**Kick-off: two-source thermal evaporator**

Research groups making thin-film devices need a small coater that can dock to a glovebox. It evaporates two materials in high vacuum, separately or together, onto a turning glass sample. Large coaters are too big and too dear for them.

**Use**
- Sample: glass, 60 x 60 x 1.1 mm, coated through a mask no more than 0.3 mm away; at least 250 mm from the sources; at least 20 rpm.
- Each source reaches 1300 °C, and its film rate is measured on its own.
- 1e-4 Pa within 60 minutes of closing the door.
- Clear loading opening at least 200 x 250 mm. When docked, the chamber must also be reachable from behind, with a view of the sources.
- If power or compressed air fails, the chamber stays under vacuum.

**Room**
- At most 1000 wide, 800 deep, 1600 high, not counting screen and stop button at the side; at most 400 kg; can be rolled to its place.
- Glovebox: flat wall, 26 M6 screws on a 285 x 372 rectangle (pitches 57 and 46.5), with the seal outside them. The glovebox overhangs its stand by 400 mm; its underside is 750 mm above the floor.

**Supplies**
- 380 V three-phase with neutral, at most 3.5 kW; electrics to IEC 60204-1.
- Water 10 to 25 °C, 1 to 3 bar. Air 4 to 5.5 bar. Dry gas up to 6 bar.

**Business**
- 30 machines a year. Works cost aim: 38,000 euros, with no money for dedicated moulds or dies.
- Customers can't wait weeks for an exchange unit: our own service must be able to overhaul the high-vacuum pump and the valves with standard bearings and seals.

Processes, suppliers and layout are open. Please come back with a reasoned design and an honest list of what is still unproved.

## Design

All sizes are in mm.

**1. What the vacuum and the heat ask for**
- Air presses on a door over its seal's middle line, about 236 x 320: 0.0751 m² x 101 kPa = 7.6 kN. The door clamp therefore only has to start the seal; air does the rest.
- A boat needs about 160 A at 1.3 V, or 208 W, to reach an estimated 1500 °C. The supplies can give 8 V and 180 A each. Together with the pumps that would exceed the mains limit, so the controller sets no source above 4 V, which is ample: the boat takes 1.3 V and a metre of cable under 0.1 V. Both sources then take at most 2 x 4 x 180 = 1440 W, or an estimated 1800 W from the mains at 80% efficiency. With some 1050 W for pumps and controls that makes 2.85 kW.

**2. A flat box for a flat glovebox**
- The chamber is 260 x 260 inside and 396 high, of 12 mm stainless plates between two 20 mm flanges. A round chamber with the door at its end needs 474 inside to hold the same 260 x 396 (√(260² + 396²)), and its door would carry about 18 kN.
- Flat walls bend more. The largest, 260 x 396 with clamped edges, sees about 0.45 x 0.1 MPa x 260² / 12² = 21 MPa before its port is cut. The port of 127 leaves 133 of the width: 21 x 260 / 133 = 41 MPa, or 123 MPa with a notch factor of 3. That leaves a margin in 304, which yields at about 205 MPa.
- Flat plates also serve the cost aim: they are laser-cut, milled and TIG-welded from inside, without moulds or dies.

**3. Under the glovebox**
- The deck is 743 high, 7 under the glovebox. The cabinet's front runs 310 ahead of the docking face, within the 400 overhang. The chamber stands on legs 21 high.

**4. A door that doesn't swing into the glovebox**
- A hinged door would sweep more than its width of 256 into the glovebox. The sliding door and its handwheel take 98.
- The door first lifts 4 off its seal, whose cord stands 1.2 proud, then slides 268 to the left. That clears the 220 x 304 opening by 30.
- A firm 8 N m on the handwheel gives an estimated 2.7 kN. On a hanger held only by its carriage, 200 above, that is 540 N m, against an estimated 120 that the carriage bears. A keeper therefore props the hanger's foot, and the hanger becomes a beam on two supports, with a 4 mm web as its hinge.
- The door is aluminium, to be light on its rail. The rear door is stainless, on hinges, with a window of 76 clear view. A shutter keeps film off the window.

**5. High current through an earthed floor**
- Each boat lies between two water-cooled copper posts of 20 diameter. PTFE sleeves carry them through 26 mm holes. Disc springs press on each sleeve with about 1 kN and follow it as the PTFE creeps.
- The cables are 50 mm²: 180 / 50 = 3.6 A/mm².
- A divider 150 high hides each boat from the other source's quartz crystal, so each rate is read alone.

**6. Turning and cooling the sample**
- The stage turns for whole runs, so a rubbing lip seal would wear. Magnetic fluid in the gap between its shaft and two pole pieces seals it. The three driven shutters only swing 65 or 70°, so lip seals do for them.
- Cooling water runs in a blind bore in the shaft, so no seal there parts water from vacuum. The bought crystals do have tube unions inside the chamber.
- The tray slides in with its copper backing plate 0.5 clear of the cooled plate. At the end of its way four spring plungers lift it and press the copper on the cooled plate, so the copper hardly rubs on its way in.
- Mask seat and sample seat are cut in one clamping, which holds the 0.2 gap.

**7. Pumping from the side**
- A pump under the floor would keep the height down. But it would lie right under both boats, where flakes and melt fall into it, and the insulating bars that key the posts leave only 82 between them, while the port needs 102. The pump hangs at the left wall, behind a gate valve.
- The turbo rotor is 140 across with nine rows of blades. At 36,000 rpm its tips run at π x 0.14 x 600 = 264 m/s, hence aluminium 7075.
- The gate rides on wheels, and rollers spread it onto its seat at the end of travel. A plain sliding gate would drag its ring over the seat.
- Springs shut the foreline and roughing valves with an estimated 120 N. Air on the 20 mm seal circle pushes with 32 N.

**8. Make or buy**
- Bought: vane pump, gauges, supplies, crystals, the gate's cylinder, rail, motors and electrics.
- Turbo pump, gate and angle valves are our own, because service must overhaul them with standard bearings and O-rings. At 30 a year this is the most doubtful choice for cost: bought units would save much development and balancing work.
- Repetition helps the cost aim: one shutter drive is used three times, one angle valve twice, and the gate's body is two like halves.

**9. A frame instead of a heavy base**
- The cabinet is welded from 40 x 40 x 3 tube. Two beams carry the chamber, so the deck needs only 8 mm. Castors of 150 kg each roll it; feet take over in place.
- Controls hang behind the left door, instruments stand behind the right. The cabinet's water joints lie over a drip tray with a leak sensor.

**How the pieces are made**
- Frame: sawn tube and laser-cut pads, welded and powder-coated.
- Covers: laser-cut and left flat. Doors and rack: laser-cut and folded, with outlines that suit a press brake.
- Chamber plates: milled; seal faces and outer threads are finished after welding, because welding pulls them.
- Round flanges, shafts, sleeves and round valve parts: turned from bar, with related seats in one chucking where possible.
- Turbo rotor: turned, then bladed on five axes. Gate body: milled halves, vacuum-brazed in one heat.

**Order of assembly**
1. Weld and coat the frame; fit feet, floor, vane pump, rack, controls and deck.
2. Weld, finish and leak-test the chamber.
3. Fit posts, shutters, stage, crystals and water heads; bolt the chamber down from below.
4. Fit rail, hanger and both doors.
5. Build and balance the turbo pump; hang gate, pump and valves.
6. Fit screen and service panel, wire and pipe, close the covers.

**Check against the brief**
- Sample 60 x 60 x 1.1: met, it lies sunk in the tray. Mask gap: 0.2 by its seats; flatness of the thin mask to be tested.
- Distance (at least 250): met, 300. Speed (at least 20 rpm): 30 rpm by the drive's rating, met.
- 1300 °C: to be tested; the estimate is 1500.
- Separate rates: provided by two crystals and the divider; cross-talk to be tested.
- 1e-4 Pa in 60 minutes: to be tested. Roughing takes about a minute before hose losses (30 l / 4.4 l/s x ln 10⁴); outgassing decides the rest, and has still to be worked out against the turbo pump's speed.
- Opening (200 x 250): met, 220 x 304. Rear access and view: met, by a like opening and the window of 76.
- Vacuum kept on failure: to be tested. Springs shut both angle valves; the gate needs air to move.
- Size (1000 x 800 x 1600): met with the doors shut, 930 x 703 x 1436 over feet, clamps, screw heads and switch knob; the mains cord needs about 57 more behind.
- Mass (400 kg): met; specified at 335 kg dry, as an estimate from the parts gives 334. To be weighed.
- Rolling: met, on four castors; even three bear 3 x 150 = 450 kg.
- Docking: screw pattern (26 M6 on 285 x 372), seal outside it (groove 306 x 394) and height (743 under 750) met; missed for the screen. The cabinet keeps within the overhang of 400, but the screen reaches about 450 ahead of the docking face: before release its bracket must move to the frame's rear right post and face backward, so that screen and stop button stay within reach with the glovebox in place. An arm of the opposite hand, and a path for the three cables past the air tubes in that corner, have to be worked out; the model still has the screen ahead of the docking face. Once docked, rail and keeper stand on the glovebox's wall, so they need longer screws, and the clamp screw loses the wall's thickness from the 14 of its nut. Each machine therefore brings four M6 x 25 for the rail and two M6 x 30 for the keeper, 5 longer than those fitted: through a wall of 3 to 5 they reach 12 to 10 into the flange's threads, which are 12 deep. A thicker wall needs its own length. To be tested.
- Mains (3.5 kW): met by estimate, 2.85 kW; the controller's limit of 4 V for each source is to be tested. IEC 60204-1: the isolator's handle is 610 high, over the required 600; the rest to be tested.
- Water, air and gas: connections provided for the stated ranges; flow to be tested.
- Own overhaul: missed for the valves' welded bellows, which are special parts. Bearings and O-rings have standard sizes; the time, and rebalancing, to be tested. So that no customer waits for bellows, our service stocks them from the first machine on, welded ready to fit: two for the gate and four for the angle valves, enough for two machines at once. That ties up some money. Will that do, though they stay special parts?
- Works cost: not costed; before release, parts and hours at 30 a year must be added up against 38,000 euros, with the turbo pump both made and bought. No dedicated moulds or dies: met; simple drilling jigs are needed.

**Weak spots still open**
- Gate and turbo pump hang freely from the port and bend it with an estimated 30 N m at its flange, and more at the wall. Even 100 N m would put only 3 MPa in the 127 x 3 tube; the wall round it is still to be worked out.
- The chamber's doors have no switches. The gauge tells the controls that air pressure holds them shut. A risk assessment must show that this one signal is enough, or both doors get switches.
- With a glovebox docked, only 90 remain between the cabinet's doors and the glovebox's stand, so controls and instruments can hardly be reached from the front. May the coater be undocked for service? If not, board and rack must open to a side or the rear.
- Stray metal film can creep over the PTFE collars, so they need cleaning. Each must get a shield against the film, or a coating test must set how often.

Most serious: a turbo rotor that seizes or bursts at full speed could tear the pump from its claws or throw pieces. Before release, casing and clamping must pass a crash test on a pump hung like this.

design.py (build123d, millimetres) builds the pieces and their assembly, and ends with product, the parts list, where each made piece names the folder of its shop programs. Its other words: bodies: what moves as one, the first standing still; joins: how the copies of a body hold; joints: a tree, each at 0 in the pose drawn; flexible: thin and springy; stops: copies that meet at the end of a range; couples: gears, screws, belts and cables; followers: pushed along until they touch; springs: their two ends; order: each copy with the way it comes from, and how far; show: about six seconds of the product at work; set: formed after fitting; prop: only held or worked on; yearly: how many are made in a year; spec: the ratings, loads, sizes and flows of such a product; drives: what moves each axis; tools: tool points with their payload; harnesses: wires and cables with their ends, holds and runs, cut to length. Part 1 of 9:

FILE: design.py
"""Two-source thermal evaporator: a box chamber with sliding door and turbo pump on a steel cabinet."""

import math

from build123d import *


UP, DOWN, LEFT, RIGHT, FRONT, BACK = (0, 0, 1), (0, 0, -1), (-1, 0, 0), (1, 0, 0), (0, -1, 0), (0, 1, 0)
CUT = Mode.SUBTRACT
SIDES = (-1, 1)
CLEAR = {3: 3.4, 4: 4.5, 5: 5.5, 6: 6.6, 8: 9}
G_EIGHTH, G_QUARTER = 9.73, 13.16  # ISO 228 pipe threads
PITCH = {3: 0.5, 4: 0.7, 5: 0.8, 6: 1, 8: 1.25, 10: 1.5, 12: 1.75, 16: 2, 20: 1.5, G_EIGHTH: 0.907, G_QUARTER: 1.337}
TAP_DRILL = {3: 2.5, 4: 3.3, 5: 4.2, 6: 5, 8: 6.8, 10: 8.5, 12: 10.2, 16: 14, 20: 18.5, G_EIGHTH: 8.8, G_QUARTER: 11.8}
GROOVE_WIDE, GROOVE_DEEP = 1.3, 0.75  # of an O-ring's cord
DRILL_POINT = 0.18  # of the diameter, at 140 degrees
SINK = 2.24  # of the diameter, for a head to ISO 10642
PIN_TIGHT, SLIP = 0.02, 0.02  # what a pressed pin is over, and a sliding shaft under, its H7 hole
SEAT_TIGHT, PILOT_PLAY = 0.005, 0.05  # what a bearing's k5 seat is over its bore, and a spigot under its recess
BEARINGS = {688: (8, 16, 5, 10.6), 6000: (10, 26, 8, 15.1), 6001: (12, 28, 8, 17.1), 6004: (20, 42, 12, 27)}  # bore, outside, width, inner ring

# Cabinet
RIVET_HOLE, RIVET_HEAD, RIVET_THREAD = 7, 9, (5, 11.5)  # flush M5 rivet nuts in frame and floor
CAB_X, CAB_Y = 450, 330  # half the frame's width and depth
FRAME_Z0, FRAME_Z1 = 85, 735
TUBE, TUBE_WALL, TUBE_R, TUBE_VENT = 40, 3, 4.5, 4.2
POST_X, POST_Y = CAB_X - TUBE / 2, CAB_Y - TUBE / 2
RAIL_ZS = (FRAME_Z0 + TUBE / 2, FRAME_Z1 - TUBE / 2)
FRAME_MID = (FRAME_Z0 + FRAME_Z1) / 2
MULLION_X = 66
PAD, PAD_T = 142, 10
PAD_Z = FRAME_Z0 - PAD_T
FOOT_IN, CASTOR_IN, CASTOR_HOLES = 23, (76, 92), 55  # from the frame's corner; a castor swivels clear of its raised foot
FOOT_D = 12
LOCK_D, LOCK_L, LOCK_TIP, LOCK_TIP_OUT, LOCK_TIP_L = 5, 12, 2.4, 1.2, 2.3  # the brass-tipped screw that keeps a foot set
DECK_T, DECK_IN, DECK_SINK = 8, 5, SINK * 5
DECK_Z = FRAME_Z1 + DECK_T
FLOOR_T = 3
FLOOR_Z = FRAME_Z0 + TUBE + FLOOR_T
PLATE_SCREW_YS, COVER_SCREW_YS = (-240, 0, 240), (-270, -90, 90, 270)
SHEET, COVER_H, SIDE_COVER_W = 1.5, 630, 600
REAR_COVER_X, REAR_SCREW_XS = (-420, -72), (-390, -100)
SERVICE_X, SERVICE_SCREW_XS, SERVICE_T = (-70, 420), (-40, 175, 390), 3
SCREEN_LEAD, LEAD_HOLE, LEAD_BORE = (-277, 600), 16, 13  # where the screen's cables pass the right cover
FAN_AT, FAN_W, FAN_CUT, FAN_DEEP, EXHAUST_X, EXHAUST_Z = (-250, 540), 204, 177, 90, -382, 590
CAB_DOORS = {"left": (-440, 60), "right": (73, 440)}
CAB_DOOR_H, CAB_DOOR_Z, CAB_DOOR_OUT = 616, 408, 20
BEVEL_ANGLE, BEVEL_LEG = 40, 20
CAB_HINGE_X, CAB_HINGE_OUT, CAB_HINGE_ZS = 439, 2.6, (200, 616)
CATCH_Z, CATCH_HOLES, INTERLOCK_Z, INTERLOCK_T = 560, 30, 470, 18

# Chamber
CX, CY, CZ = 235, 110, 974  # its middle
INSIDE, WALL = 260, 12
FLANGE_W, FLANGE_H, FLANGE_T = 340, 420, 20
FACE_Y, REAR_Y = CY - INSIDE / 2 - FLANGE_T, CY + INSIDE / 2 + FLANGE_T
BASE_Z, TOP_Z = CZ - FLANGE_H / 2, CZ + FLANGE_H / 2
BED_Z = BASE_Z + WALL
WALL_OUT = INSIDE / 2 + WALL
OPENING = (220, 304, 14)
SEAL_PATH, SEAL_CORD, SEAL_DEEP = (236, 320, 22), 5.33, 4.1
DOVETAIL, DOVETAIL_ANGLE, DOVETAIL_ENTRY = 9.5, 60, 10
DOCK_PITCH, DOCK_COUNT = (57, 46.5), (6, 9)  # glovebox face
DOCK_GROOVE, DOCK_WIDE, DOCK_DEEP = (306, 394, 14), 4, 2.3  # for a cord of 3
LEG_W, LEG_D, LEG_X, LEG_Y = 36, 30, 152, 138
LEG_ACCESS = 15  # lets a leg's screw through to the beam's upper wall
WELL = (276, 236)  # the deck's opening under the chamber
LINER_GAP, LINER_SPACER_D, LINER_MID, LINER_HOLES = 5, 10, (20, 16), (180, 230)
WALL_THREAD, SHAFT_HOLE, CHAMBER_EARTH = 7.5, 12, (0, 95)  # blind threads leave the wall shut

# Sliding door
DOOR_W, DOOR_H, DOOR_T, DOOR_EDGE = 256, 338, 20, 1
DOOR_Y = FACE_Y - DOOR_T
DOOR_LIFT, DOOR_TRAVEL = 4, 268
BAR_L, BAR_H, BAR_T = 420, 30, 10
BAR_X, BAR_Z, GUIDE_Z = CX - DOOR_TRAVEL / 2, TOP_Z - BAR_H / 2, TOP_Z - 10
GUIDE_L, GUIDE_PITCH, CARRIAGE_L, CARRIAGE_H, CARRIAGE_HOLES = 328, 60, 61.4, 28, 26  # profile rail, size 15
STOP_X, STOP_L = (DOOR_TRAVEL + CARRIAGE_L) / 2, 45
STOP_HOLES = [(15, 4), (15, -12), (36, 4), (36, -12)]
SHIM_T, SHIM_HOLES = 5, 57
HANGER_W, HANGER_T, HANGER_Z0, HANGER_Z1, HANGER_EDGE = 87, 15, 783, 1193, 1
FLEX_Z, FLEX_L, FLEX_T, FLEX_R = GUIDE_Z - 30, 22, 4, 2  # the hanger's web under the carriage
HANGER_BACK = FACE_Y - BAR_T - CARRIAGE_H - SHIM_T
HANGER_Y = HANGER_BACK - HANGER_T
PIN_Z, PIN_D, BUSH_D, BUSH_PCD = 110, 20, 32, 43
PIN_SEAT, PIN_THREAD, PIN_STUD, PIN_RELIEF = 2, 8, 10.5, 2
CLAMP_D, CLAMP_NUT_T, CLAMP_NUT_PCD, JOURNAL = 16, 14, 38, 12
SCREW_BUSH_D, THRUST_T, TIP_ROOM = 16, 1.5, 18
WHEEL_D = 90
HANDLE_X, HANDLE_HOLES = 107, 112
KEEPER_Z, KEEPER_SCREWS = 766, 44
KEEPER_PLAY, KEEPER_LEAD = 0.3, (8, 2)  # on each side of the hanger's foot; length and depth of its lead-in

# Rear door
HINGE_X, HINGE_OUT, HINGE_Z, HINGE_FOOT = 186, 30, 110, 30  # from the chamber's middle and rear face
HINGE_SCREW_XS, LATCH_SCREW_XS = (90, 112), (-90, -112)
HINGE_W, HINGE_BASE, HINGE_R, HINGE_GAP, HINGE_PIN, STRAP_T = 50, 12, 10, 20.2, 8, 12
HINGE_STOP = HINGE_OUT - 14  # the floor of the gap, which the strap's heel meets
LATCH_X, LATCH_OUT = -155, 10
LATCH_W, LATCH_FOOT, LATCH_GAP, LATCH_WEB, LATCH_PIN = 30, 4, 9.2, 2.5, 6
WINDOW_Z, WINDOW_D, WINDOW_T, WINDOW_PCD, WINDOW_VIEW, WINDOW_SEAL = 20, 100, 10, 116, 76, (84, 3)
SHIELD_D, SHIELD_T, SHIELD_PLAY, DOOR_LINER_HOLES = 85, 2, 0.2, (130, 250)
FLAP_PIVOT, FLAP_D, FLAP_T, FLAP_Z, FLAP_STOP_R = (70, -62), 88, 1, -3, 28  # the window's shutter, from the door's middle and inner face
FLAP_JOURNAL, FLAP_SEAL, FLAP_SEAL_ZS, FLAP_KNOB = 12, (9, 2), (9, 14), (24, 16)

# Vacuum line; KF to ISO 2861: flange, recess, tube, bore
KF = {16: (30, 17.2, 20, 16), 25: (40, 26.2, 28, 24), 40: (55, 41.2, 44, 38)}
RING_WEB, KF_ARM, STUB = 3.9, 40, 15
PUMP_Z, PORT_D, PORT_WALL, PORT_FLANGE_L, PORT_RING_T = 1031, 127, 3, 28, 6
GATE_X, GATE_L, GATE_FLANGE, GATE_TRAVEL, CLAW_PCD = -56, 76, 184, 120, 145
PORT_X, TURBO_X = GATE_X + GATE_L / 2 + RING_WEB, GATE_X - GATE_L / 2 - RING_WEB
FORE_X, FORE_Z, REDUCER_L, NIPPLE_L = -286, 845, 35, 56
OUTLET_Z = FORE_Z + KF_ARM + REDUCER_L + 2 * RING_WEB
HOSE_X = FORE_X + KF_ARM + NIPPLE_L + 2 * RING_WEB
ROUGH_X, ROUGH_Y, ROUGH_Z = CX - WALL_OUT - STUB - RING_WEB - KF_ARM, 195, 885
TEE_Z, TEE_TURN, VALVE_LIFT = ROUGH_Z - 2 * KF_ARM - RING_WEB, 220, 8
ION_X, ION_Y, ION_Z, ION_BEND = 46, 70, 1118, 38
PIRANI_X, PIRANI_Z, PIRANI_BEND = 421, 1118, 30
FILL_Z = 1004
# Vane pump: x from its inlet, z from the underside of its foot plate
VANE_XS, VANE_ZS, VANE_H, VANE_EXHAUST, VANE_PLATE = (-216, -54, 55, 68, 264, 276), (20, 112, 160, 186, 206), 204, -181, (-88, 163)
VANE_X, VANE_Y, VANE_W, MOUNT_H = -180, 180, 144, 20
VANE_Z, VANE_FEET = FLOOR_Z + MOUNT_H, (165, VANE_W + 32, 40, 0)
LOOM_AT, LOOM_HOLE, LOOM_D, TUBE_HOLES = (24, 80), 50, 28, [(396, CY), (396, 190)]

# Gate valve: z along its bore
GATE_BORE, GATE_W, GATE_HALF, GATE_CORNER, GATE_EDGE, GATE_PILOT = 102, 156, 18, 45, 1.5, 130
GATE_ROOM, GATE_SEAT, GATE_SILL, SILL_CORNER = 140, 13.25, -61, 20  # the room's width, half depth and floor
GATE_NECK, GATE_JOINT, GATE_BONNET, GATE_TOP = 238, 247, 255, 405
GATE_RIB, GATE_RIB_Y = (120, 12, 25), 110
BONNET, NECK_OPENING, NECK_SEAL, NECK_CORD = (176, 74, 4), (146, 28, 5), (156, 38, 9), 2.5
GATE_CYLINDER_W, CYLINDER_TIE, CYLINDER_HOLES, CYLINDER_THREAD, CYLINDER_PILOT, BONNET_VENT = 74, 300, 56.5, 8, 30, 3  # holes to ISO 21287, bore 63
GATE_ROD, ROD_THREAD, GATE_BELLOWS = 12, 8, (24.5, 13.5)
ROD_FLATS, ROD_FLATS_L, BELLOWS_CLOSED = 10, 7, 40  # with the bellows pushed shut this far, the rod's flats stand clear of the bonnet
CARRIER_W, CARRIER_T, CARRIER_Y, ROD_FOOT_YS = 100, 8, (-46, 62), (60, 78)
GATE_D, GATE_SEAL, GATE_SEAL_DEEP, GATE_GAP = 119, (105, 3.5), 2.5, 0.25  # the locked gate stands clear of its seat, and squeezes the ring by 21%
GATE_SEAL_R, GATE_DOVETAIL, GATE_ENTRY = sum(GATE_SEAL) / 2, 6, 6.5  # the groove's middle, its floor, and the cutter's way in
ROLLER_D, ROLLER_L, ROLLER_PLAY, ROLLER_X, ROLLER_Y = 6, 12, 0.1, 28, 34
RAMP_ANGLE, RAMP_DEEP, RAMP_CREST, RAMP_END, RAMP_R = 25, 2, 1.5, 11.5, (4, 2)  # crest and end lie above a locked roller; radii of crest and floor
GATE_LOCK, GATE_LIFT = 7, 1.8  # the carrier's last 7 run the rollers up their ramps and spread the gate by 1.8
TROLLEY_W, TROLLEY_WAY, TROLLEY_TOP, TROLLEY_BACK, WHEEL_Y, AXLE_D, WHEEL_SHIM = 116, CARRIER_W / 2 + 0.1, 50, 12, 28, 6, 0.5
WAY_CORNER, CUP_Y, CUP_D, CUP_BORE, CUP_FLOOR, CUP_RIM, CUP_SINK = 0.5, 16, 20, 17.6, -1.5, (23, 1.5), 23.5
GATE_POST_D, GATE_POST_ZS, GATE_SPRING = 8, (-6.8, 9, 10.2), (17, 1.5)  # foot, head and top of a post; outside and wire

# Turbo pump: its inlet lies on z = 0, its foot toward +z, its outlet toward +y
TURBO_D, TURBO_BASE_D, TURBO_SEAM, TURBO_COLLAR, TURBO_SPLIT, TURBO_L = 164, 176, 42, 133, 163, 222
TURBO_NECK, TURBO_SHOULDER, INLET_SPIGOT, WELD_PILOT = 33, 37.5, 104, 2
TURBO_PAD, OUTLET_PAD, TURBO_PLUG, TURBO_OUTLET, TURBO_WATER, TURBO_WATER_X = 84, 82, 179, TURBO_X - FORE_X, 209, 14
OUTLET_L, OUTLET_FOOT, OUTLET_CORNER, OUTLET_T, OUTLET_HOLES, OUTLET_BORE = PUMP_Z - OUTLET_Z - OUTLET_PAD, (58, 49), 5, 8, (49, 40), 32
SOCKET_W, SOCKET_T, SOCKET_H, SOCKET_HOLES, SOCKET_BORE, TURBO_PLUG_H, TURBO_NIPPLE_H = 30, 3, 6, (23, 23), 18, 41, 28
TURBO_LEG_D, TURBO_LEG_L, TURBO_LEG_PCD, TURBO_LEG_STUD = 14, 27, 130, 9
SPINDLE_FLANGE, SPINDLE_END, FIN_D, FIN_ROOT, FIN_ZS, FIN_GAP, FIN_END = 80, 232, 64, 52, (238, 245, 252), 3, 259
# Its inside is. Each stage from the inlet on: rows, root radius, height, blades in a rotor's row, their angle
STAGES = {"coarse": (2, 30, 9, 20, 40), "middle": (2, 42, 5, 32, 30), "fine": (5, 52, 4, 32, 20)}
VANES, VANE_SLOT = {"coarse": 24, "middle": 36, "fine": 36}, 3  # a stator's vanes, and the slots between them
ROTOR_D, BLADE_T, BLADE_GAP, TIP_GAP, STATOR_HUB, STACK_D, STACK_Z, STACK_DRAW = 140, 1.2, 0.7, 0.5, 3, 150, 45, 0.2
BLADE_EDGE = 0.8  # a rotor blade's leading and trailing edges are blunt
NEST_D, NEST_DEEP = 147, 1.4  # each spacer ring's skirt closes round a stator's halves and centres on the next ring
DAMPER, DAMPER_GROOVE, DAMPED_SEAT = (28, 2.5), 32.4, 28.3  # each bearing floats in an O-ring, so that the rotor runs about its own centre of mass
BALANCE_HOLES, BALANCE_PCD, BALANCE_THREAD, TAIL_D, TAIL_FLATS, TAIL_OUT = 8, 42, 6, 10, 8, 6
ROTOR_SEAT, ROTOR_SEAT_ZS, NUT_ROOM, ROTOR_THREAD, ROTOR_THREAD_ZS, SPINDLE_D = 10, (66, 101), 24, 8, (55, 66), 16
ROTOR_TIGHT = 0.04  # what the shaft is over the rotor's H7 bore, so that the warm rotor stays centred at full speed
TURBO_BEARING_ZS, RETAINER_T, RETAINER_BORE, PRELOAD_SPRING = (106, 224), 3, 24, (27.6, 1.8, 14)
COLUMN_D, TURBO_MOTOR_D, TURBO_MOTOR_ZS, END_TURNS, MAGNET_D, LEAD_WAY = 60, 48, (142, 174), 9, 26, 12
MOTOR_ROOM_Z, FORE_ROOM, FORE_ROOM_END, PORT_FLOOR = 122, 136, 200, 64
CHANNEL_R, CHANNEL_W, CHANNEL_Z, CHANNEL_LID, CHANNEL_WAY = 48, 8, 206, (12, 3), 5
BARREL_SEAL, COLUMN_SEAL, FIN_SEAL, OUTLET_SEAL, SOCKET_SEAL = (146, 2.5), (57, 2), (45, 2), (35, 2.5), (20, 2)
BARREL_SEAL_Z, COLUMN_SEAL_Z, FIN_SEAL_Z, FIN_SPIGOT_Z = 158, 215, 225, 220
GUARD_Z, GUARD_T, GUARD_LEDGE, GUARD_RING = 22, 0.5, 96, (104, 98, 1.5)

# Angle valve
VALVE_W, VALVE_CORNER, VALVE_HOLES, BARREL_D, VALVE_ROOM = 40, 4, 31, 38, 27
BARREL_ZS, VALVE_SEAT, VALVE_FACE, STUB_SEAT = (-13, 28), -10, 34, 15
POPPET_D, POPPET_BACK, POPPET_SEAL, POPPET_SEAL_DEEP = 25, -5, (18, 2), 1.55
STEM_D, STEM_SEAL, STEM_SEAL_Z, STEM_THREAD, STEM_THREAD_ZS, CENTRE_HOLE = 8, (5.5, 1.5), 41.5, 6, (56, 67), 3.4
STEM_KEY, STEM_KEY_DEEP, STEM_KEY_HOLE = 3, 3.5, 5  # hexagon socket: across flats, depth, and depth of its drilled hole
VALVE_BELLOWS, COLLAR_Z, COLLAR_RIM, COLLAR_SEAL, COLLAR_SEAL_Z = (22, 13), 26, (32, 2), (24, 2), 30
BONNET_TOP, BONNET_SEAL, BREATHER_Z, BREATHER_D, AIR_PORT_Z, AIR_WAY_X, AIR_WAY_D = 50, (33, 1.5), 37.5, 2, 44, -13, 2.5
CYLINDER_W, CYLINDER_BORE, CYLINDER_END, CYLINDER_TOP, TIE_SINK = 43, 32, 84, 88, 4.4
PISTON_ZS, PISTON_FLOOR, PISTON_SEAL, PISTON_SEAL_Z, PISTON_MAGNET, PISTON_MAGNET_Z = (52, 62), 58, (28.5, 2), 54.6, (31, 27, 3), 57.5
VALVE_SPRING, SPRING_ROOM, REED_SCREW_Z = (24, 2.5), 24.5, 78

# Sources, from the chamber's middle
ELECTRODE_X, ELECTRODE_Y, ELECTRODE_D, BASE_HOLE = 80, 62, 20, 26
SLEEVE_T, ELECTRODE_HEAD, ELECTRODE_SHANK, ARM_T = 6, 18, 95, 8
ARM_Z = BED_Z + SLEEVE_T + ELECTRODE_HEAD
BOAT_X, BOAT_Z, BOAT_T, BOAT_GRIP, JAW_HOLES = 45, ARM_Z + ARM_T, 0.2, 40, 22
FLAG_Z, FLAG_T, FLAG_REACH, NUT_T = 720, 4, 36, 10
LUG_T, LUG_SET, LUG_H, LUG_WASHER_T = 3.5, 19, 32, 2
WATER_BORE, WATER_END, ELECTRODE_PLAIN, ELECTRODE_FLATS = 10, 6, 16, 30
KEY_BAR_W, KEY_BAR_T, KEY_FLAT, KEY_FLAT_Z = 42, 4, 9, -17
DISC_SPRING = (40, 20.4, 1, 1.4)  # outside, bore, thickness, height as set; 2.3 high when free
DISC_SPRING_Z = BASE_Z - KEY_BAR_T - DISC_SPRING[3]
HEAD_FLATS, HEAD_SOCKET, HEAD_L, HEAD_ROOM, HEAD_OUTLET, HEAD_TURN = 27, 17, 34, 16, 10, 15
SPIGOT_D, SPIGOT_L, SPIGOT_SEAL_Z, HEAD_SET, HEAD_NUT_T = 16, 8, 3, 1, 4  # a water head can be set 1 up or down its thread, 480 degrees in all
LANCE_D, LANCE_WALL, LANCE_Z, LANCE_L = 6, 1, -22, 105
CRYSTAL_X, CRYSTAL_Y, CRYSTAL_H = 108, -96, 284
DIVIDER_L, DIVIDER_H, DIVIDER_HOLES = 180, 150, [(14, -60), (14, 60)]

# Shutters, from the chamber's middle
SOURCE_PIVOT, SAMPLE_PIVOT = 100, (-73, 55)
SOURCE_SWING, SAMPLE_SWING, BLADE_ARM = 70, 65, 18
SHUTTER_SEAL_H, SHUTTER_PCD, SHUTTER_REACH, PILLAR_H, PILLAR_Y = 26, 56, 80, 32, 24
SHUTTER_SEAL, LIP_SEAL, LIP_SEAL_ZS, SHUTTER_BEARING_ZS = (22, 2.5), (14, 4), (3, 7), (12, 17.7)
E_CLIP, E_CLIP_Z, CIRCLIP, CIRCLIP_Z = (6, 12, 0.7), 17, (16.8, 1), 22.7  # DIN 6799 and DIN 472
SHUTTER_SHAFT_END, SHUTTER_FLAT, SHUTTER_FLAT_L = 41, 3.5, 10

# Stage and its drive
TRAY_Z, TRAY_W, TRAY_T, SAMPLE, MASK_T, MASK_GAP = 1106, 76, 4, 60, 0.5, 0.2
STAGE_Z, STAGE_T, STAGE_HOLES = TRAY_Z + TRAY_T + 0.2, 13, (88, 56)
HUB_PILOT, HUB_SINK, TRAY_PLAY, TRAY_LIFT, TRAY_LEAD = 50, 1.5, 0.2, 0.5, 1
PLUNGER_D, PLUNGER_L, RAIL_PLUNGERS, DETENT_D, DETENT_DEEP = 4, 5, [(35.8, -24), (32, 24)], 1.5, 0.2  # each plunger has a lane of its own
LANE_W, LANE_DEEP, LANE_RAMP, LANE_END = 3, 1.1, 3, 1.2  # under the tray; a lane runs out just short of its plunger's place
SHAFT_D, SHAFT_Z0, SHAFT_Z1, STAGE_SEAL_PCD, HUB_SCREW_Z = 20, STAGE_Z + STAGE_T - HUB_SINK, 1315, 88, 1153
SHAFT_FLOOR, SHAFT_PILOT, SHAFT_NECK, HUB_THREAD_Z = 7, 22, 17.6, 24
HOUSING_D, HOUSING_H, HOUSING_SEAL, HOUSING_CAP_T, HOUSING_CAP_PCD = 74, 52, (40, 3), 4, 58
POLE_ZS, POLE_T, POLE_GAP, POLE_SEAL, POLE_MAGNET = (4.5, 15.5), 7, 0.1, (39, 2), (41, 25, 4)  # over the roof
TOOTH_PITCH, TOOTH_GROOVE, SPACER_T, STAGE_BEARING_ZS, SHAFT_COLLAR = 1.5, 1, 2, (24.5, 38.5), 24
PLATE_Z, PLATE_T, PLATE_X, PLATE_W = 1270, 12, (-51, 156), 110
PLATE_TOP = PLATE_Z + PLATE_T
DRIVE_POSTS, DRIVE_POST_D = [(x, s * 41) for x in (48, 112) for s in SIDES], 12
DRIVE_POST_STUD, DRIVE_POST_RELIEF, BELT_SET = 6, 1, 3  # the motor plate slides on its posts to tension the belt
BELT_SPAN, BELT_Z, TEETH = 111.4, 1256.5, (40, 20)  # HTD 5M, 375 long
GEARHEAD_HOLES, GEARHEAD_PILOT, PLATE_BORE = 47.14, 38.1, 26  # the gearhead has a NEMA 23 face
STAY_Y, STAY_Z, STAY_D, STAY_BEND, STAY_THREAD = -51, 1326, 3, 6, 8

# Screen and stop button
BRACKET_Y, BRACKET_Z, BRACKET_W, BRACKET_H, BRACKET_T = -304, 616, 110, 196, 4
BRACKET_SCREWS = [(-319, BRACKET_Z + z) for z in (-75, 0, 75)]
BUTTON_X, BUTTON_Z, BUTTON_HOLES = 518, 687, (40, 54)
SWING_OUT, SWING_Z, ARM_HOLES = 36, 601, (-55, 32)
ARM_REACH, ARM_SET, ARM_YAW, SCREEN_TILT = 186, -32, 3, 25
ARM_KNUCKLE, ARM_KNUCKLE_D = (35, 0, 7), 34
CASE_W, CASE_H, CASE_D, CASE_HOLES = 284, 208, 44.5, (266, 190)
PANEL_W, PANEL_H, PANEL_CUT = 256, 180, (244, 168)
PANEL_LAMPS = [(7 * k, PANEL_H / 2 - 6) for k in (-1, 0, 1)]
VESA, VESA_UP, TILT_OUT = 75, 37, 24
CASE_GROMMET_XS, CASE_GROMMET_Z, CASE_TIE = (-50, -22), 28, (34, -70)

# Electrics, air and water
BOARD_X, BOARD_W, BOARD_T, BOARD_HOLES = -165, 470, 3, 380
BOARD_Y = CY - LEG_Y - TUBE / 2 - BOARD_T  # its front face
DIN_ZS, DUCT_ZS, ROW_X, ROW_L, ROW_HOLES = (599, 432, 249), (670, 528, 336, 162), -166, 380, 364
DUCT_W, DUCT_H, DUCT_WALL, DUCT_PITCH, DUCT_SLOT = 40, 60, 1.5, 20, 12
RISER_X, RISER_Z = ROW_X - (ROW_L + DUCT_W) / 2 - 1, (DUCT_ZS[1] + DUCT_ZS[3]) / 2
RISER_L = DUCT_ZS[1] - DUCT_ZS[3] + DUCT_W
ENTRY_Z, SHOULDER_Z, GEAR_GAP, BOARD_TIE_X = 30, 42, 1, 55  # wires enter all rail gear at one height over the plate
BOARD_TIE_ZS = (DUCT_ZS[0] + 11, DUCT_ZS[0] - 9, DUCT_ZS[3])
BOARD_EARTHS = [(BOARD_TIE_X, DUCT_ZS[2]), (RISER_X, DIN_ZS[0])]
RACK_X, RACK_Y, RACK_W, RACK_D, RACK_T = 262, -70, 240, 400, 2
RACK_LEFT, RACK_RIGHT = (RACK_X + s * (RACK_W / 2 + RACK_T) for s in SIDES)
SHELF_ZS, RACK_FEET, RACK_TIE_Y, RACK_TIE_ZS = (155, 297, 439, 546), (268, 340), 105, (260, 400)
UNIT_HOLES, UNIT_Y, SUPPLY_D, TURBO_DRIVE_D = 180, -65, 380, 250
UNIT_BAR, UNIT_BAR_H = 10, 8
METER_HOLES, METER_X, METER_Y, METER_D, METER_SHELF_D = 70, 56, -90, 200, 220
OUTPUT_X, OUTPUT_Y, OUTPUT_Z, OUTPUT_T = 25, 217, 70, 5  # the source supplies' bars
WATER_X, WATER_ZS, WATER_PORTS, WATER_HOLES = 265, (600, 540), (-60, -30, 0, 30, 60), 150
MANIFOLD_XS, MANIFOLD_W, MANIFOLD_H, GALLERY_Z, GALLERY_L, PUSH_IN_H, TUBE_GRIP = (-116, 85), 30, 35, 20, 181, 17, 16
WATER_INLET_X, CAVITY_D, CAVITY_THREAD, CAVITY_L, CARTRIDGE_L = -96, 20, 10, 27, 38  # each manifold's hose port leads through a cartridge valve to its gallery
ISLAND_AT, ISLAND_HOLES, REGULATOR_AT = (265, 440), 140, (310, 300)
ISOLATOR_AT, INLET_AT, FEEDER_X, FEEDER_TIE_ZS = (-20, 610), (-20, 490), 66, (300, 500)  # the handle stands over 600, to IEC 60204-1
AIR_INLET, GAS_INLET, DRAIN_OUTLET = (235, 190), (370, 190), (160, 190)
DRIP_XS, DRIP_YS, DRIP_Z, DRIP_H, DRIP_ARM, DRAIN_AT = (112, RACK_X + RACK_W / 2), (-4, 328), 502, 18, 80, (160, 258)
DRIP_WALL_H, LEAK_AT, LEAK_D, LEAK_H = 24, (140, 232), 22, 12  # the tray's rear rim is its lowest
CABLE_COLLAR_AT, CABLE_COLLAR_D, CABLE_COLLAR_WALL, DRAIN_BORE, DRAIN_L = (243, 170), 101.6, 2, 8, 24
AIR_TIE_Z = 530
FLOOR_TIES = [(100, 28, 90), (-150, 24, 0), (-335, 250, 90), (45, 186, 100)]  # x, y, heading
SADDLE_XS, SADDLE_H, LOOM_SCREW_XS, WALL_TIE_Z, FAN_TIE = (165, 320), 7, (-6, -22), 800, (-331, 350)


def at(point, z=UP, x=None):
    """A place whose z axis points along z."""
    return Location(Plane(origin=point, z_dir=z, x_dir=x or (BACK if abs(Vector(z).X) > 0.99 else RIGHT)))


def grid(w, h, x=0, y=0):
    return [(x + a * w / 2, y + b * h / 2) for a in SIDES for b in SIDES]


def polar(r, angle):
    return r * math.cos(math.radians(angle)), r * math.sin(math.radians(angle))


def circle(d, count, start=0):
    return [polar(d / 2, start + k * 360 / count) for k in range(count)]


def dock_holes():
    (px, pz), (nx, nz) = DOCK_PITCH, DOCK_COUNT
    return [((i - (nx - 1) / 2) * px, (k - (nz - 1) / 2) * pz) for i in range(nx) for k in range(nz) if i in (0, nx - 1) or k in (0, nz - 1)]


DOCK_Z = DOCK_PITCH[1] * (DOCK_COUNT[1] - 1) / 2
BAR_HOLE_XS = [CX + (0.5 - k) * DOCK_PITCH[0] for k in range(6)]  # four go into the flange, two into a glovebox's wall
GUIDE_HOLE_XS = [k * GUIDE_PITCH for k in (*range(-2, 3), 2.25, 2.5)]  # the last three lie under the carriage of the shut door


# Features, used inside BuildPart
def block(x0, x1, y0, y1, z0, z1, mode=Mode.ADD):
    with Locations(((x0 + x1) / 2, (y0 + y1) / 2, (z0 + z1) / 2)):
        Box(abs(x1 - x0), abs(y1 - y0), abs(z1 - z0), mode=mode)


def rod(d, start, along, length, mode=Mode.ADD):
    with Locations(Location(Plane(origin=start, z_dir=along))):
        Cylinder(d / 2, length, align=(Align.CENTER, Align.CENTER, Align.MIN), mode=mode)


def boss(d, z0, z1, points=((0, 0),), mode=Mode.ADD):
    with Locations(*[(x, y, (z0 + z1) / 2) for x, y in points]):
        Cylinder(d / 2, abs(z1 - z0), mode=mode)


def holes(d, z0, z1, points=((0, 0),)):
    boss(d, z0, z1, points, CUT)


def drilled(d, start, along, depth):
    """A blind hole that ends in the drill's point."""
    turned([(0, 0), (d / 2, 0), (d / 2, depth), (0, depth + DRILL_POINT * d)], at(start, along), CUT)


def tap_profile(d, depth):
    """A blind thread, drilled two pitches deeper."""
    r, end = TAP_DRILL[d] / 2, depth + 2 * PITCH[d]
    return [(0, 0), (d / 2, 0), (d / 2, depth), (r, depth), (r, end), (0, end + 2 * DRILL_POINT * r)]


def tap_hole(d, start, along, depth):
    turned(tap_profile(d, depth), at(start, along), CUT)


def tap_holes(d, z0, z1, points=((0, 0),)):
    for x, y in points:
        tap_hole(d, (x, y, z0), UP if z1 > z0 else DOWN, abs(z1 - z0))


def slab(w, h, r, z0, z1, points=((0, 0),), mode=Mode.ADD, plane=Plane.XY):
    with BuildSketch(plane.offset(z0)) as outline:
        with Locations(*points):
            RectangleRounded(w, h, r) if r else Rectangle(w, h)
    extrude(outline.sketch, z1 - z0, mode=mode)


def prism(corners, z0, z1, r=0, mode=Mode.ADD, plane=Plane.XY):
    with BuildSketch(plane.offset(z0)) as outline:
        Polygon(*corners, align=None)
        if r:
            fillet(outline.vertices(), r)
    extrude(outline.sketch, z1 - z0, dir=plane.z_dir, mode=mode)


def hexagon(flats, z0, z1, mode=Mode.ADD, plane=Plane.XY):
    prism(circle(flats / math.cos(math.pi / 6), 6), z0, z1, mode=mode, plane=plane)


def turned(profile, place=Location(), mode=Mode.ADD):
    """Revolves (radius, z) corners about the z axis of place."""
    with BuildSketch(Plane(place * Plane.XZ.location)) as section:
        Polygon(*profile, align=None)
    revolve(section.sketch, Axis.Z.located(place), mode=mode)


def kf_end(size, length, place=Location()):
    """A KF flange, its face on z = 0 of place, its tube toward +z."""
    flange, recess, tube, bore = (d / 2 for d in KF[size])
    back = 3 + (flange - tube) * math.tan(math.radians(15))
    turned([(recess, 0), (flange, 0), (flange, 3), (tube, back), (tube, length), (bore, length), (bore, 2.5), (recess, 2.5)], place)


ISO_K100 = [(51, 0), (65, 0), (65, 12), (62.5, 12), (62.5, 10), (57.5, 10), (57.5, 12), (55, 12)]  # ISO 1609


def ring_groove(bore, cord, z, way, centre=(0, 0)):
    """A face groove that squeezes its O-ring by a quarter."""
    r0, r1, floor = bore / 2, bore / 2 + GROOVE_WIDE * cord, z + way * GROOVE_DEEP * cord
    turned([(r0, z), (r1, z), (r1, floor), (r0, floor)], Pos(*centre), CUT)


def rod_groove(bore, cord, z):
    """A groove round the outside, for an O-ring whose middle lies at z."""
    r, half = bore / 2, GROOVE_WIDE * cord / 2
    turned([(r, z - half), (r + cord, z - half), (r + cord, z + half), (r, z + half)], mode=CUT)


QUENCH_R = 0.5  # inside corners of what is hardened
SEAT_MOUTH, SEAT_FLANK, SEAT_CORNER, SEAT_VENT = 0.92, 24, 0.2, 1  # the mouth is a part of the cord


def dovetail_groove(bore, cord, face, deep, rim):
    """Holds a valve's O-ring between two lips. A vent from the rim keeps gas from lifting the ring out."""
    r, mouth = (bore + cord) / 2, SEAT_MOUTH * cord / 2
    floor = mouth + deep * math.tan(math.radians(SEAT_FLANK))
    with BuildSketch(Plane.XZ) as groove:
        Polygon((r - mouth, face), (r + mouth, face), (r + floor, face + deep), (r - floor, face + deep), align=None)
        fillet(groove.vertices().group_by(Axis.Y)[-1], SEAT_CORNER)
    revolve(groove.sketch, Axis.Z, mode=CUT)
    rod(SEAT_VENT, (r, 0, face + deep - 0.6), RIGHT, rim / 2 - r, CUT)


def fold(start, outward, length, t, leg, angle=90, spread=0):
    """A flange bent up, with an inside radius of t, from the edge at start of a sheet that lies on z = 0."""
    out, root = Vector(outward), Vector(*start, 0)
    along = out.cross(Vector(UP))
    bend = Axis(root + Vector(0, 0, 2 * t), along)
    with BuildSketch(Plane(root + Vector(0, 0, t / 2), x_dir=along, z_dir=out)) as edge:
        Rectangle(length, t)
    revolve(edge.sketch, bend, angle)
    flange = Plane(bend.position + Vector(0, 0, -2 * t).rotate(Axis((0, 0, 0), along), angle), x_dir=along, z_dir=Vector(UP).rotate(Axis((0, 0, 0), along), angle))
    prism([(-length / 2, 0), (length / 2, 0), (length / 2 + spread, leg), (-length / 2 - spread, leg)], 0, t, plane=flange)


def pan(w, h, t, leg, angle):
    """A sheet of w x h overall with four flanges that meet at the corners."""
    spread = leg * math.cos(math.radians(angle))
    rim = spread + 2 * t * math.sin(math.radians(angle))
    x, y = w / 2 - rim, h / 2 - rim
    block(-x, x, -y, y, 0, t)
    for s in SIDES:
        fold((s * x, 0), (s, 0, 0), 2 * y, t, leg, angle, spread)
        fold((0, s * y), (0, s, 0), 2 * x, t, leg, angle, spread)


def nipple(d, start, along, length):
    """A push-in socket for a tube of d on a bought unit."""
    rod(d + 5, start, along, length)
    rod(d, Vector(start) + Vector(along) * (length - 6), along, 6, CUT)


def tie_bridge(x, y, t, heading=0):
    """Two slots that leave a bridge in a sheet for a cable tie."""
    slab(7, 3, 1, 0, t, [(0, 5 * s) for s in SIDES], CUT, Plane(Pos(x, y) * Rot(0, 0, heading)))


# Plugs: width, height (0 if round), how far they go in, how far they stand out
PLUGS = {"C13": (25, 17, 17, 44), "D-sub": (17, 8.5, 6, 34), "BNC": (10, 0, 8, 28), "SMA": (6, 0, 4, 14), "M8": (8, 0, 7, 30), "M12": (12, 0, 9, 40), "M17": (17, 0, 10, 52), "M23": (23, 0, 12, 64), "pluggable": (10.5, 9, 8, 10)}
SOCKET_RIM = 2


def socket(plug, mouth):
    """A bought unit's socket, whose rim stands on the case."""
    w, h, deep, _ = PLUGS[plug.split()[0]]
    if h:
        slab(w + 10, h + 4, 1, -SOCKET_RIM, 0, plane=Plane(mouth))
        slab(w, h, 1.5, -deep, 0, mode=CUT, plane=Plane(mouth))
        if plug == "C13":  # IEC 60320 C14
            slab(2, 4, 0, -deep, -1, [(-7, -2), (0, 2), (7, -2)], plane=Plane(mouth))
    else:
        turned([(0, 0), (w / 2 + 2, 0), (w / 2 + 2, -SOCKET_RIM), (0, -SOCKET_RIM)], mouth)
        turned([(0, 0), (w / 2, 0), (w / 2, -deep), (w / 3, -deep), (w / 3, -1), (0, -1)], mouth, CUT)


def bent_rod(corners, radius, d, bore=0):
    with BuildLine() as path:
        FilletPolyline(*corners, radius=radius)
    with BuildSketch(Plane(origin=corners[0], z_dir=Vector(corners[1]) - Vector(corners[0]))) as section:
        Circle(d / 2)
        if bore:
            Circle(bore / 2, mode=CUT)
    sweep(section.sketch, path.wire())


# Standard parts
def make_cap_screw(d, length):
    head, key = {3: (5.5, 2.5), 4: (7, 3), 5: (8.5, 4), 6: (10, 5), 8: (13, 6)}[d]
    with BuildPart() as screw:
        turned([(0, -length), (d / 2, -length), (d / 2, 0), (head / 2, 0), (head / 2, 0.9 * d), (head / 2 - 0.1 * d, d), (0, d)])
        hexagon(key, 0.45 * d, d, CUT)
    return screw.part


def make_button_screw(d, length):
    with BuildPart() as screw:
        turned([(0, -length), (d / 2, -length), (d / 2, 0), (0.95 * d, 0), (0.95 * d, 0.08 * d), (0.75 * d, 0.35 * d), (0.4 * d, 0.55 * d), (0, 0.55 * d)])
        hexagon(0.6 * d, 0.15 * d, d, CUT)
    return screw.part


def make_vented_screw(screw, d):
    """Drilled through, so that no air stays under its tip."""
    with BuildPart() as vented:
        add(screw)
        Hole(0.125 * d)
    return vented.part


def make_countersunk_screw(d, length):
    with BuildPart() as screw:
        turned([(0, -length), (d / 2, -length), (d / 2, -0.62 * d), (1.12 * d, 0), (0, 0)])
        hexagon(2 * d / 3, -0.4 * d, 0, CUT)
    return screw.part


def make_hex_bolt(length):
    with BuildPart() as bolt:
        boss(8, -length, 0)
        hexagon(13, 0, 5.3)
    return bolt.part


def make_set_screw(d, length):
    with BuildPart() as screw:
        boss(d, -length, 0)
        hexagon(d / 2, -2, 0, CUT)
    return screw.part


def make_nut(d, flats, height):
    with BuildPart() as nut:
        hexagon(flats, 0, height)
        holes(d, 0, height)
    return nut.part


def make_lock_nut(d):
    flats, height, top = {6: (10, 5.2, 7), 8: (13, 6.8, 9.2)}[d]
    with BuildPart() as nut:
        hexagon(flats, 0, height)
        turned([(0, height), (0.47 * flats, height), (0.4 * flats, top), (0, top)])
        holes(d, 0, top)
    return nut.part


def make_sleeve(d, bore, length):
    with BuildPart() as sleeve:
        boss(d, 0, length)
        if bore:
            holes(bore, 0, length)
    return sleeve.part


def make_o_ring(bore, cord):
    with BuildPart() as ring:
        Torus((bore + cord) / 2, cord / 2)
    return ring.part


def make_inner_ring(number):
    bore, _, width, land = BEARINGS[number]
    return make_sleeve(land, bore, width)


def make_outer_ring(number):
    """With the balls and both shields."""
    bore, outside, width, land = BEARINGS[number]
    r, race, shield = outside / 2, (outside - land + bore) / 2, land / 2 + 0.05
    with BuildPart() as ring:
        turned([(shield, 0.3), (race, 0.3), (race, 0), (r, 0), (r, width), (race, width), (race, width - 0.3), (shield, width - 0.3)])
    return ring.part


def make_e_clip():
    groove, outside, t = E_CLIP
    with BuildPart() as clip:
        boss(outside, 0, t)
        holes(groove, 0, t)
        block(0, outside, -2.6, 2.6, 0, t, CUT)
    return clip.part


def make_circlip():
    groove, t = CIRCLIP
    lugs = [(s * 3.8, -5) for s in SIDES]
    with BuildPart() as clip:
        boss(groove, 0, t)
        holes(groove - 3.2, 0, t, [(0, -0.4)])
        boss(3.4, 0, t, lugs)
        block(-2.2, 2.2, -groove, 0, 0, t, CUT)
        holes(1.7, 0, t, lugs)
    return clip.part


def make_spring(outside, wire, length):
    return make_sleeve(outside, outside - 2 * wire, length)


ELBOW_MOUTH = at((18.5, 0, 12), RIGHT)


def make_push_in_elbow():
    reach, _, height = ELBOW_MOUTH.position
    with BuildPart() as elbow:
        boss(5, -4, 0)
        hexagon(8, 0, 4)
        turned([(0, 4), (5.25, 4), (5.25, height + 3), (3, height + 5.25), (0, height + 5.25)])
        rod(9, (0, 0, height), RIGHT, reach)
        holes(2.5, -4, height)
        rod(2.4, (0, 0, height), RIGHT, reach, CUT)
        rod(4, (reach, 0, height), LEFT, 15, CUT)
    return elbow.part


def make_silencer():
    with BuildPart() as silencer:
        boss(5, -4, 0)
        hexagon(8, 0, 3)
        turned([(0, 3), (3.5, 3), (2.5, 8), (0, 8)])
        holes(2.5, -4, 6)
        rod(1.5, (-4, 0, 5), RIGHT, 8, CUT)
    return silencer.part


def make_grommet(hole, bore, t):
    r, lip = hole / 2, hole / 2 + 2.5
    with BuildPart() as grommet:
        turned([(bore / 2, -1.5), (r, -1.5), (r + 0.8, 0), (r, 0), (r, t), (lip, t), (lip, t + 1.5), (bore / 2, t + 1.5)])
    return grommet.part


def make_push_in(thread, tube):
    with BuildPart() as fitting:
        boss(thread, -6, 0)
        hexagon(tube + 7, 0, 8)
        boss(tube + 5, 8, PUSH_IN_H)
        holes(tube - 2, -6, PUSH_IN_H)
        holes(tube, 5, PUSH_IN_H)
    return fitting.part


STUD_COLLAR, STUD_L, RING_T = 6, 13, 1  # a ring terminal lies between an earth stud's collar and its nut


def make_earth_stud():
    with BuildPart() as stud:
        boss(13, 0, STUD_COLLAR)
        boss(5, STUD_COLLAR, STUD_L)
    return stud.part


def make_tie_saddle(screwed=True):
    with BuildPart() as saddle:
        slab(14 if screwed else 28, 20, 2, 0, SADDLE_H)
        block(-2.6, 2.6, -10, 10, 4, 5.8, CUT)  # the tie's way
        if screwed:
            holes(CLEAR[5], 0, 2)
            holes(10, 2, SADDLE_H)
    return saddle.part


# Cabinet
def frame_tube(length):
    """Square tube along x, its middle at the origin."""
    slab(TUBE, TUBE, TUBE_R, -length / 2, length / 2, plane=Plane.YZ)
    slab(TUBE - 2 * TUBE_WALL, TUBE - 2 * TUBE_WALL, TUBE_R - TUBE_WALL, -length / 2, length / 2, mode=CUT, plane=Plane.YZ)


def rivet_seat(mouth, out):
    r, head = RIVET_HOLE / 2, RIVET_HEAD / 2
    turned([(0, 0), (head, 0), (r, r - head), (r, -TUBE_WALL), (0, -TUBE_WALL)], at(mouth, out), CUT)


def make_rivet_nut():
    """As set, with its shank bulged behind the wall."""
    r, head, (start, end) = RIVET_HOLE / 2, RIVET_HEAD / 2, RIVET_THREAD
    with BuildPart() as nut:
        turned([(0, 0), (head, 0), (r, r - head), (r, -TUBE_WALL), (head, -TUBE_WALL), (head, -start), (r, -start), (r, -end), (0, -end)])
        holes(5.8, 0, -start)
        holes(5, 0, -end)
    return nut.part


def make_post():
    with BuildPart() as post:
        frame_tube(FRAME_Z1 - FRAME_Z0)
    return post.part


def make_bracket_post():
    with BuildPart() as post:
        frame_tube(FRAME_Z1 - FRAME_Z0)
        for y, z in BRACKET_SCREWS:
            rivet_seat((z - FRAME_MID, -POST_Y - y, TUBE / 2), UP)
        rivet_seat((SCREEN_LEAD[1] - FRAME_MID, -TUBE / 2, 0), FRONT)
    return post.part


def make_long_rail():
    with BuildPart() as rail:
        frame_tube(2 * (CAB_X - TUBE))
        holes(TUBE_VENT, -TUBE, 0)  # lets the air out while it is welded shut
    return rail.part


def make_rear_rail():
    with BuildPart() as rail:
        frame_tube(2 * (CAB_X - TUBE))
        for x in REAR_SCREW_XS + SERVICE_SCREW_XS:
            rivet_seat((x, 0, TUBE / 2), UP)
    return rail.part


def make_side_rail():
    with BuildPart() as rail:
        frame_tube(2 * (CAB_Y - TUBE))
        for y in PLATE_SCREW_YS:
            rivet_seat((y, 0, TUBE / 2), UP)
        for y in COVER_SCREW_YS:
            rivet_seat((y, -TUBE / 2, 0), FRONT)
    return rail.part


def make_chamber_beam():
    with BuildPart() as beam:
        frame_tube(2 * (CAB_X - TUBE))
        for s in SIDES:
            holes(CLEAR[8], 0, TUBE, [(CX + s * LEG_X, 0)])
            holes(LEG_ACCESS, -TUBE, 0, [(CX + s * LEG_X, 0)])
            rivet_seat((BOARD_X + s * BOARD_HOLES / 2, -TUBE / 2, 0), FRONT)
        for x in LOOM_SCREW_XS:
            rivet_seat((x, TUBE / 2, 0), BACK)
        for x in SADDLE_XS:
            rivet_seat((x, 0, -TUBE / 2), DOWN)
    return beam.part


MULLION_SCREWS = [(z - FRAME_MID + s * CATCH_HOLES / 2, side) for z, side in ((CATCH_Z, -1), (CATCH_Z, 1), (INTERLOCK_Z, -1)) for s in SIDES]


def make_mullion():
    with BuildPart() as mullion:
        frame_tube(FRAME_Z1 - FRAME_Z0 - 2 * TUBE)
        for x, side in MULLION_SCREWS:
            holes(4, 0, side * TUBE, [(x, 0)])
    return mullion.part

def make_corner_pad():
    with BuildPart() as pad:
        slab(PAD, PAD, 4, 0, PAD_T, [(PAD / 2, PAD / 2)])
        holes(FOOT_D, 0, PAD_T, [(FOOT_IN, FOOT_IN)])
        rod(5, (0, FOOT_IN, PAD_T / 2), RIGHT, FOOT_IN, CUT)  # for the screw that locks the foot
        holes(6, 0, PAD_T, grid(CASTOR_HOLES, CASTOR_HOLES, *CASTOR_IN))
    return pad.part


def make_foot_stud():
    with BuildPart() as stud:
        boss(FOOT_D, 14, 120)
        hexagon(17, 24, 32)
    return stud.part


def make_foot_lock():
    with BuildPart() as screw:
        boss(LOCK_D, LOCK_TIP_OUT, LOCK_L)
        chamfer(screw.edges().filter_by(GeomType.CIRCLE), 0.6 * PITCH[LOCK_D])
        holes(LOCK_TIP, 0, LOCK_TIP_L)
        hexagon(LOCK_D / 2, LOCK_L - 3, LOCK_L, CUT)
    return screw.part


def make_foot_lock_tip():
    with BuildPart() as tip:
        boss(LOCK_TIP, 0, LOCK_TIP_L)
        chamfer(tip.edges().sort_by(Axis.Z)[0], 0.08 * LOCK_TIP)
    return tip.part


def make_foot_base():
    with BuildPart() as base:
        turned([(0, 0), (38, 0), (38, 6), (30, 15), (20, 22), (12, 24), (6, 24), (6, 14), (0, 14)])
    return base.part


CASTOR_TRAIL, CASTOR_DROP = 13, 45


def make_castor_fork():
    with BuildPart() as fork:
        prism([(-28, -12), (28, -12), (38, -34), (32, -60), (0, -62), (-33, -38)], -21, 21, r=8, plane=Plane.XZ)
        block(-24, 50, -18, 18, -70, -16, CUT)
        boss(58, -13, -3)
        slab(68, 68, 6, -3, 0)
        holes(CLEAR[6], -3, 0, grid(CASTOR_HOLES, CASTOR_HOLES))
        rod(8, (CASTOR_TRAIL, -25, -CASTOR_DROP), BACK, 50, CUT)
    return fork.part


def make_castor_wheel():
    with BuildPart() as wheel:
        boss(52, -17, 17)
        fillet(wheel.edges().filter_by(GeomType.CIRCLE), 4)
        holes(8, -17, 17)
    return wheel.part


def make_castor_axle():
    with BuildPart() as axle:
        boss(8, -21, 21)
        for s in SIDES:
            hexagon(13, s * 21, s * 26)
    return axle.part


PLATE_SCREWS = [(s * POST_X, y) for s in SIDES for y in PLATE_SCREW_YS]
BOARD_FEET = [(BOARD_X + s * BOARD_HOLES / 2, BOARD_Y + 22) for s in SIDES]
FLOOR_NUTS = grid(*RACK_FEET, RACK_X, RACK_Y) + BOARD_FEET


def make_deck():
    with BuildPart() as deck:
        slab(2 * (CAB_X - DECK_IN), 2 * (CAB_Y - DECK_IN), 4, 0, DECK_T)
        slab(*WELL, 12, 0, DECK_T, [(CX, CY)], CUT)
        holes(CLEAR[8], 0, DECK_T, grid(2 * LEG_X, 2 * LEG_Y, CX, CY))
        holes(LOOM_HOLE, 0, DECK_T, [LOOM_AT])
        holes(44, 0, DECK_T, [(ROUGH_X, ROUGH_Y)])
        holes(LEAD_HOLE, 0, DECK_T, TUBE_HOLES)
        with Locations(*[(x, y, DECK_T) for x, y in PLATE_SCREWS]):
            CounterSinkHole(CLEAR[5] / 2, DECK_SINK / 2, counter_sink_angle=90)
    return deck.part


def make_cabinet_floor():
    with BuildPart() as floor:
        slab(2 * (CAB_X - DECK_IN), 2 * (CAB_Y - TUBE - 2), 4, 0, FLOOR_T)
        holes(CLEAR[6], 0, FLOOR_T, PLATE_SCREWS)  # wide, for the welded frame's tolerance
        holes(CLEAR[8], 0, FLOOR_T, [(VANE_X + x, VANE_Y + y) for x, y in grid(*VANE_FEET)])
        for x, y in FLOOR_NUTS:
            rivet_seat((x, y, FLOOR_T), UP)
        for x, y, heading in FLOOR_TIES:
            tie_bridge(x, y, FLOOR_T, heading)
    return floor.part


def side_cover():
    slab(SIDE_COVER_W, COVER_H, 4, 0, SHEET)
    holes(CLEAR[5], 0, SHEET, [(y, z - FRAME_MID) for y in COVER_SCREW_YS for z in RAIL_ZS])
    slab(80, 6, 2.9, 0, SHEET, [(100 * i, -200 + 16 * k) for i in range(-2, 3) for k in range(8)], CUT)  # air outlet


def make_left_cover():
    with BuildPart() as cover:
        side_cover()
    return cover.part


def make_right_cover():
    y, z = SCREEN_LEAD[0], SCREEN_LEAD[1] - FRAME_MID
    with BuildPart() as cover:
        side_cover()
        holes(LEAD_HOLE, 0, SHEET, [(y, z)])
        block(-SIDE_COVER_W, y, z - 6, z + 6, 0, SHEET, CUT)  # it comes off over the cables
    return cover.part


def make_rear_cover():
    x0, x1 = REAR_COVER_X
    with BuildPart() as cover:
        slab(x1 - x0, COVER_H, 4, 0, SHEET, [((x0 + x1) / 2, 0)])
        holes(CLEAR[5], 0, SHEET, [(x, z - FRAME_MID) for x in REAR_SCREW_XS for z in RAIL_ZS])
        slab(FAN_CUT, FAN_CUT, 1, 0, SHEET, [(FAN_AT[0], FAN_AT[1] - FRAME_MID)], CUT)
        holes(22.5, 0, SHEET, [(EXHAUST_X, EXHAUST_Z - FRAME_MID)])
    return cover.part


SERVICE_SCREWS = (
    [(WATER_X + s * WATER_HOLES / 2, z) for z in WATER_ZS for s in SIDES]
    + [(ISLAND_AT[0] + s * ISLAND_HOLES / 2, ISLAND_AT[1]) for s in SIDES]
    + [(REGULATOR_AT[0] + s * 12, REGULATOR_AT[1]) for s in SIDES]
)


def make_service_panel():
    x0, x1 = SERVICE_X
    fixings = [(x, z) for x in SERVICE_SCREW_XS for z in RAIL_ZS] + SERVICE_SCREWS
    with BuildPart() as panel:
        slab(x1 - x0, COVER_H, 4, 0, SERVICE_T, [((x0 + x1) / 2, 0)])
        for d, points in ((CLEAR[5], fixings), (22.5, [ISOLATOR_AT, DRAIN_OUTLET] + [(WATER_X + WATER_INLET_X, z) for z in WATER_ZS]), (20.5, [INLET_AT]), (14.5, [AIR_INLET, GAS_INLET])):
            holes(d, 0, SERVICE_T, [(x, z - FRAME_MID) for x, z in points])
        slab(3.2, 6, 0, 0, SERVICE_T, [(ISOLATOR_AT[0], ISOLATOR_AT[1] - FRAME_MID - 11)], CUT)  # the switch's key
    return panel.part


def cabinet_door(side):
    x0, x1 = CAB_DOORS[side]
    with BuildPart() as door:
        pan(x1 - x0, CAB_DOOR_H, SHEET, BEVEL_LEG, BEVEL_ANGLE)
    return door.part


def make_left_door():
    return cabinet_door("left")


def make_right_door():
    return cabinet_door("right")


def make_frame_leaf():
    with BuildPart() as leaf:
        block(0, 22, CAB_HINGE_OUT - SHEET, CAB_HINGE_OUT, -30, 30)
        boss(5, -30, 30)
        holes(8, -15.2, 15.2)
        boss(2.5, -30, 30)
    return leaf.part


def make_door_leaf():
    a = math.radians(BEVEL_ANGLE)
    rise = 2 * SHEET - SHEET * math.cos(a) + BEVEL_LEG * math.sin(a)
    edge = (CAB_HINGE_X - CAB_DOORS["right"][1] + SHEET * math.sin(a), rise + CAB_HINGE_OUT - CAB_DOOR_OUT, 0)  # of the door's bevel, inside
    with BuildPart() as leaf:
        with Locations(Pos(edge) * Rot(0, 0, -BEVEL_ANGLE)):
            Box(17, SHEET, 30, align=(Align.MIN, Align.MIN, Align.CENTER))
        boss(5, -15, 15)
        holes(2.6, -15, 15)
    return leaf.part
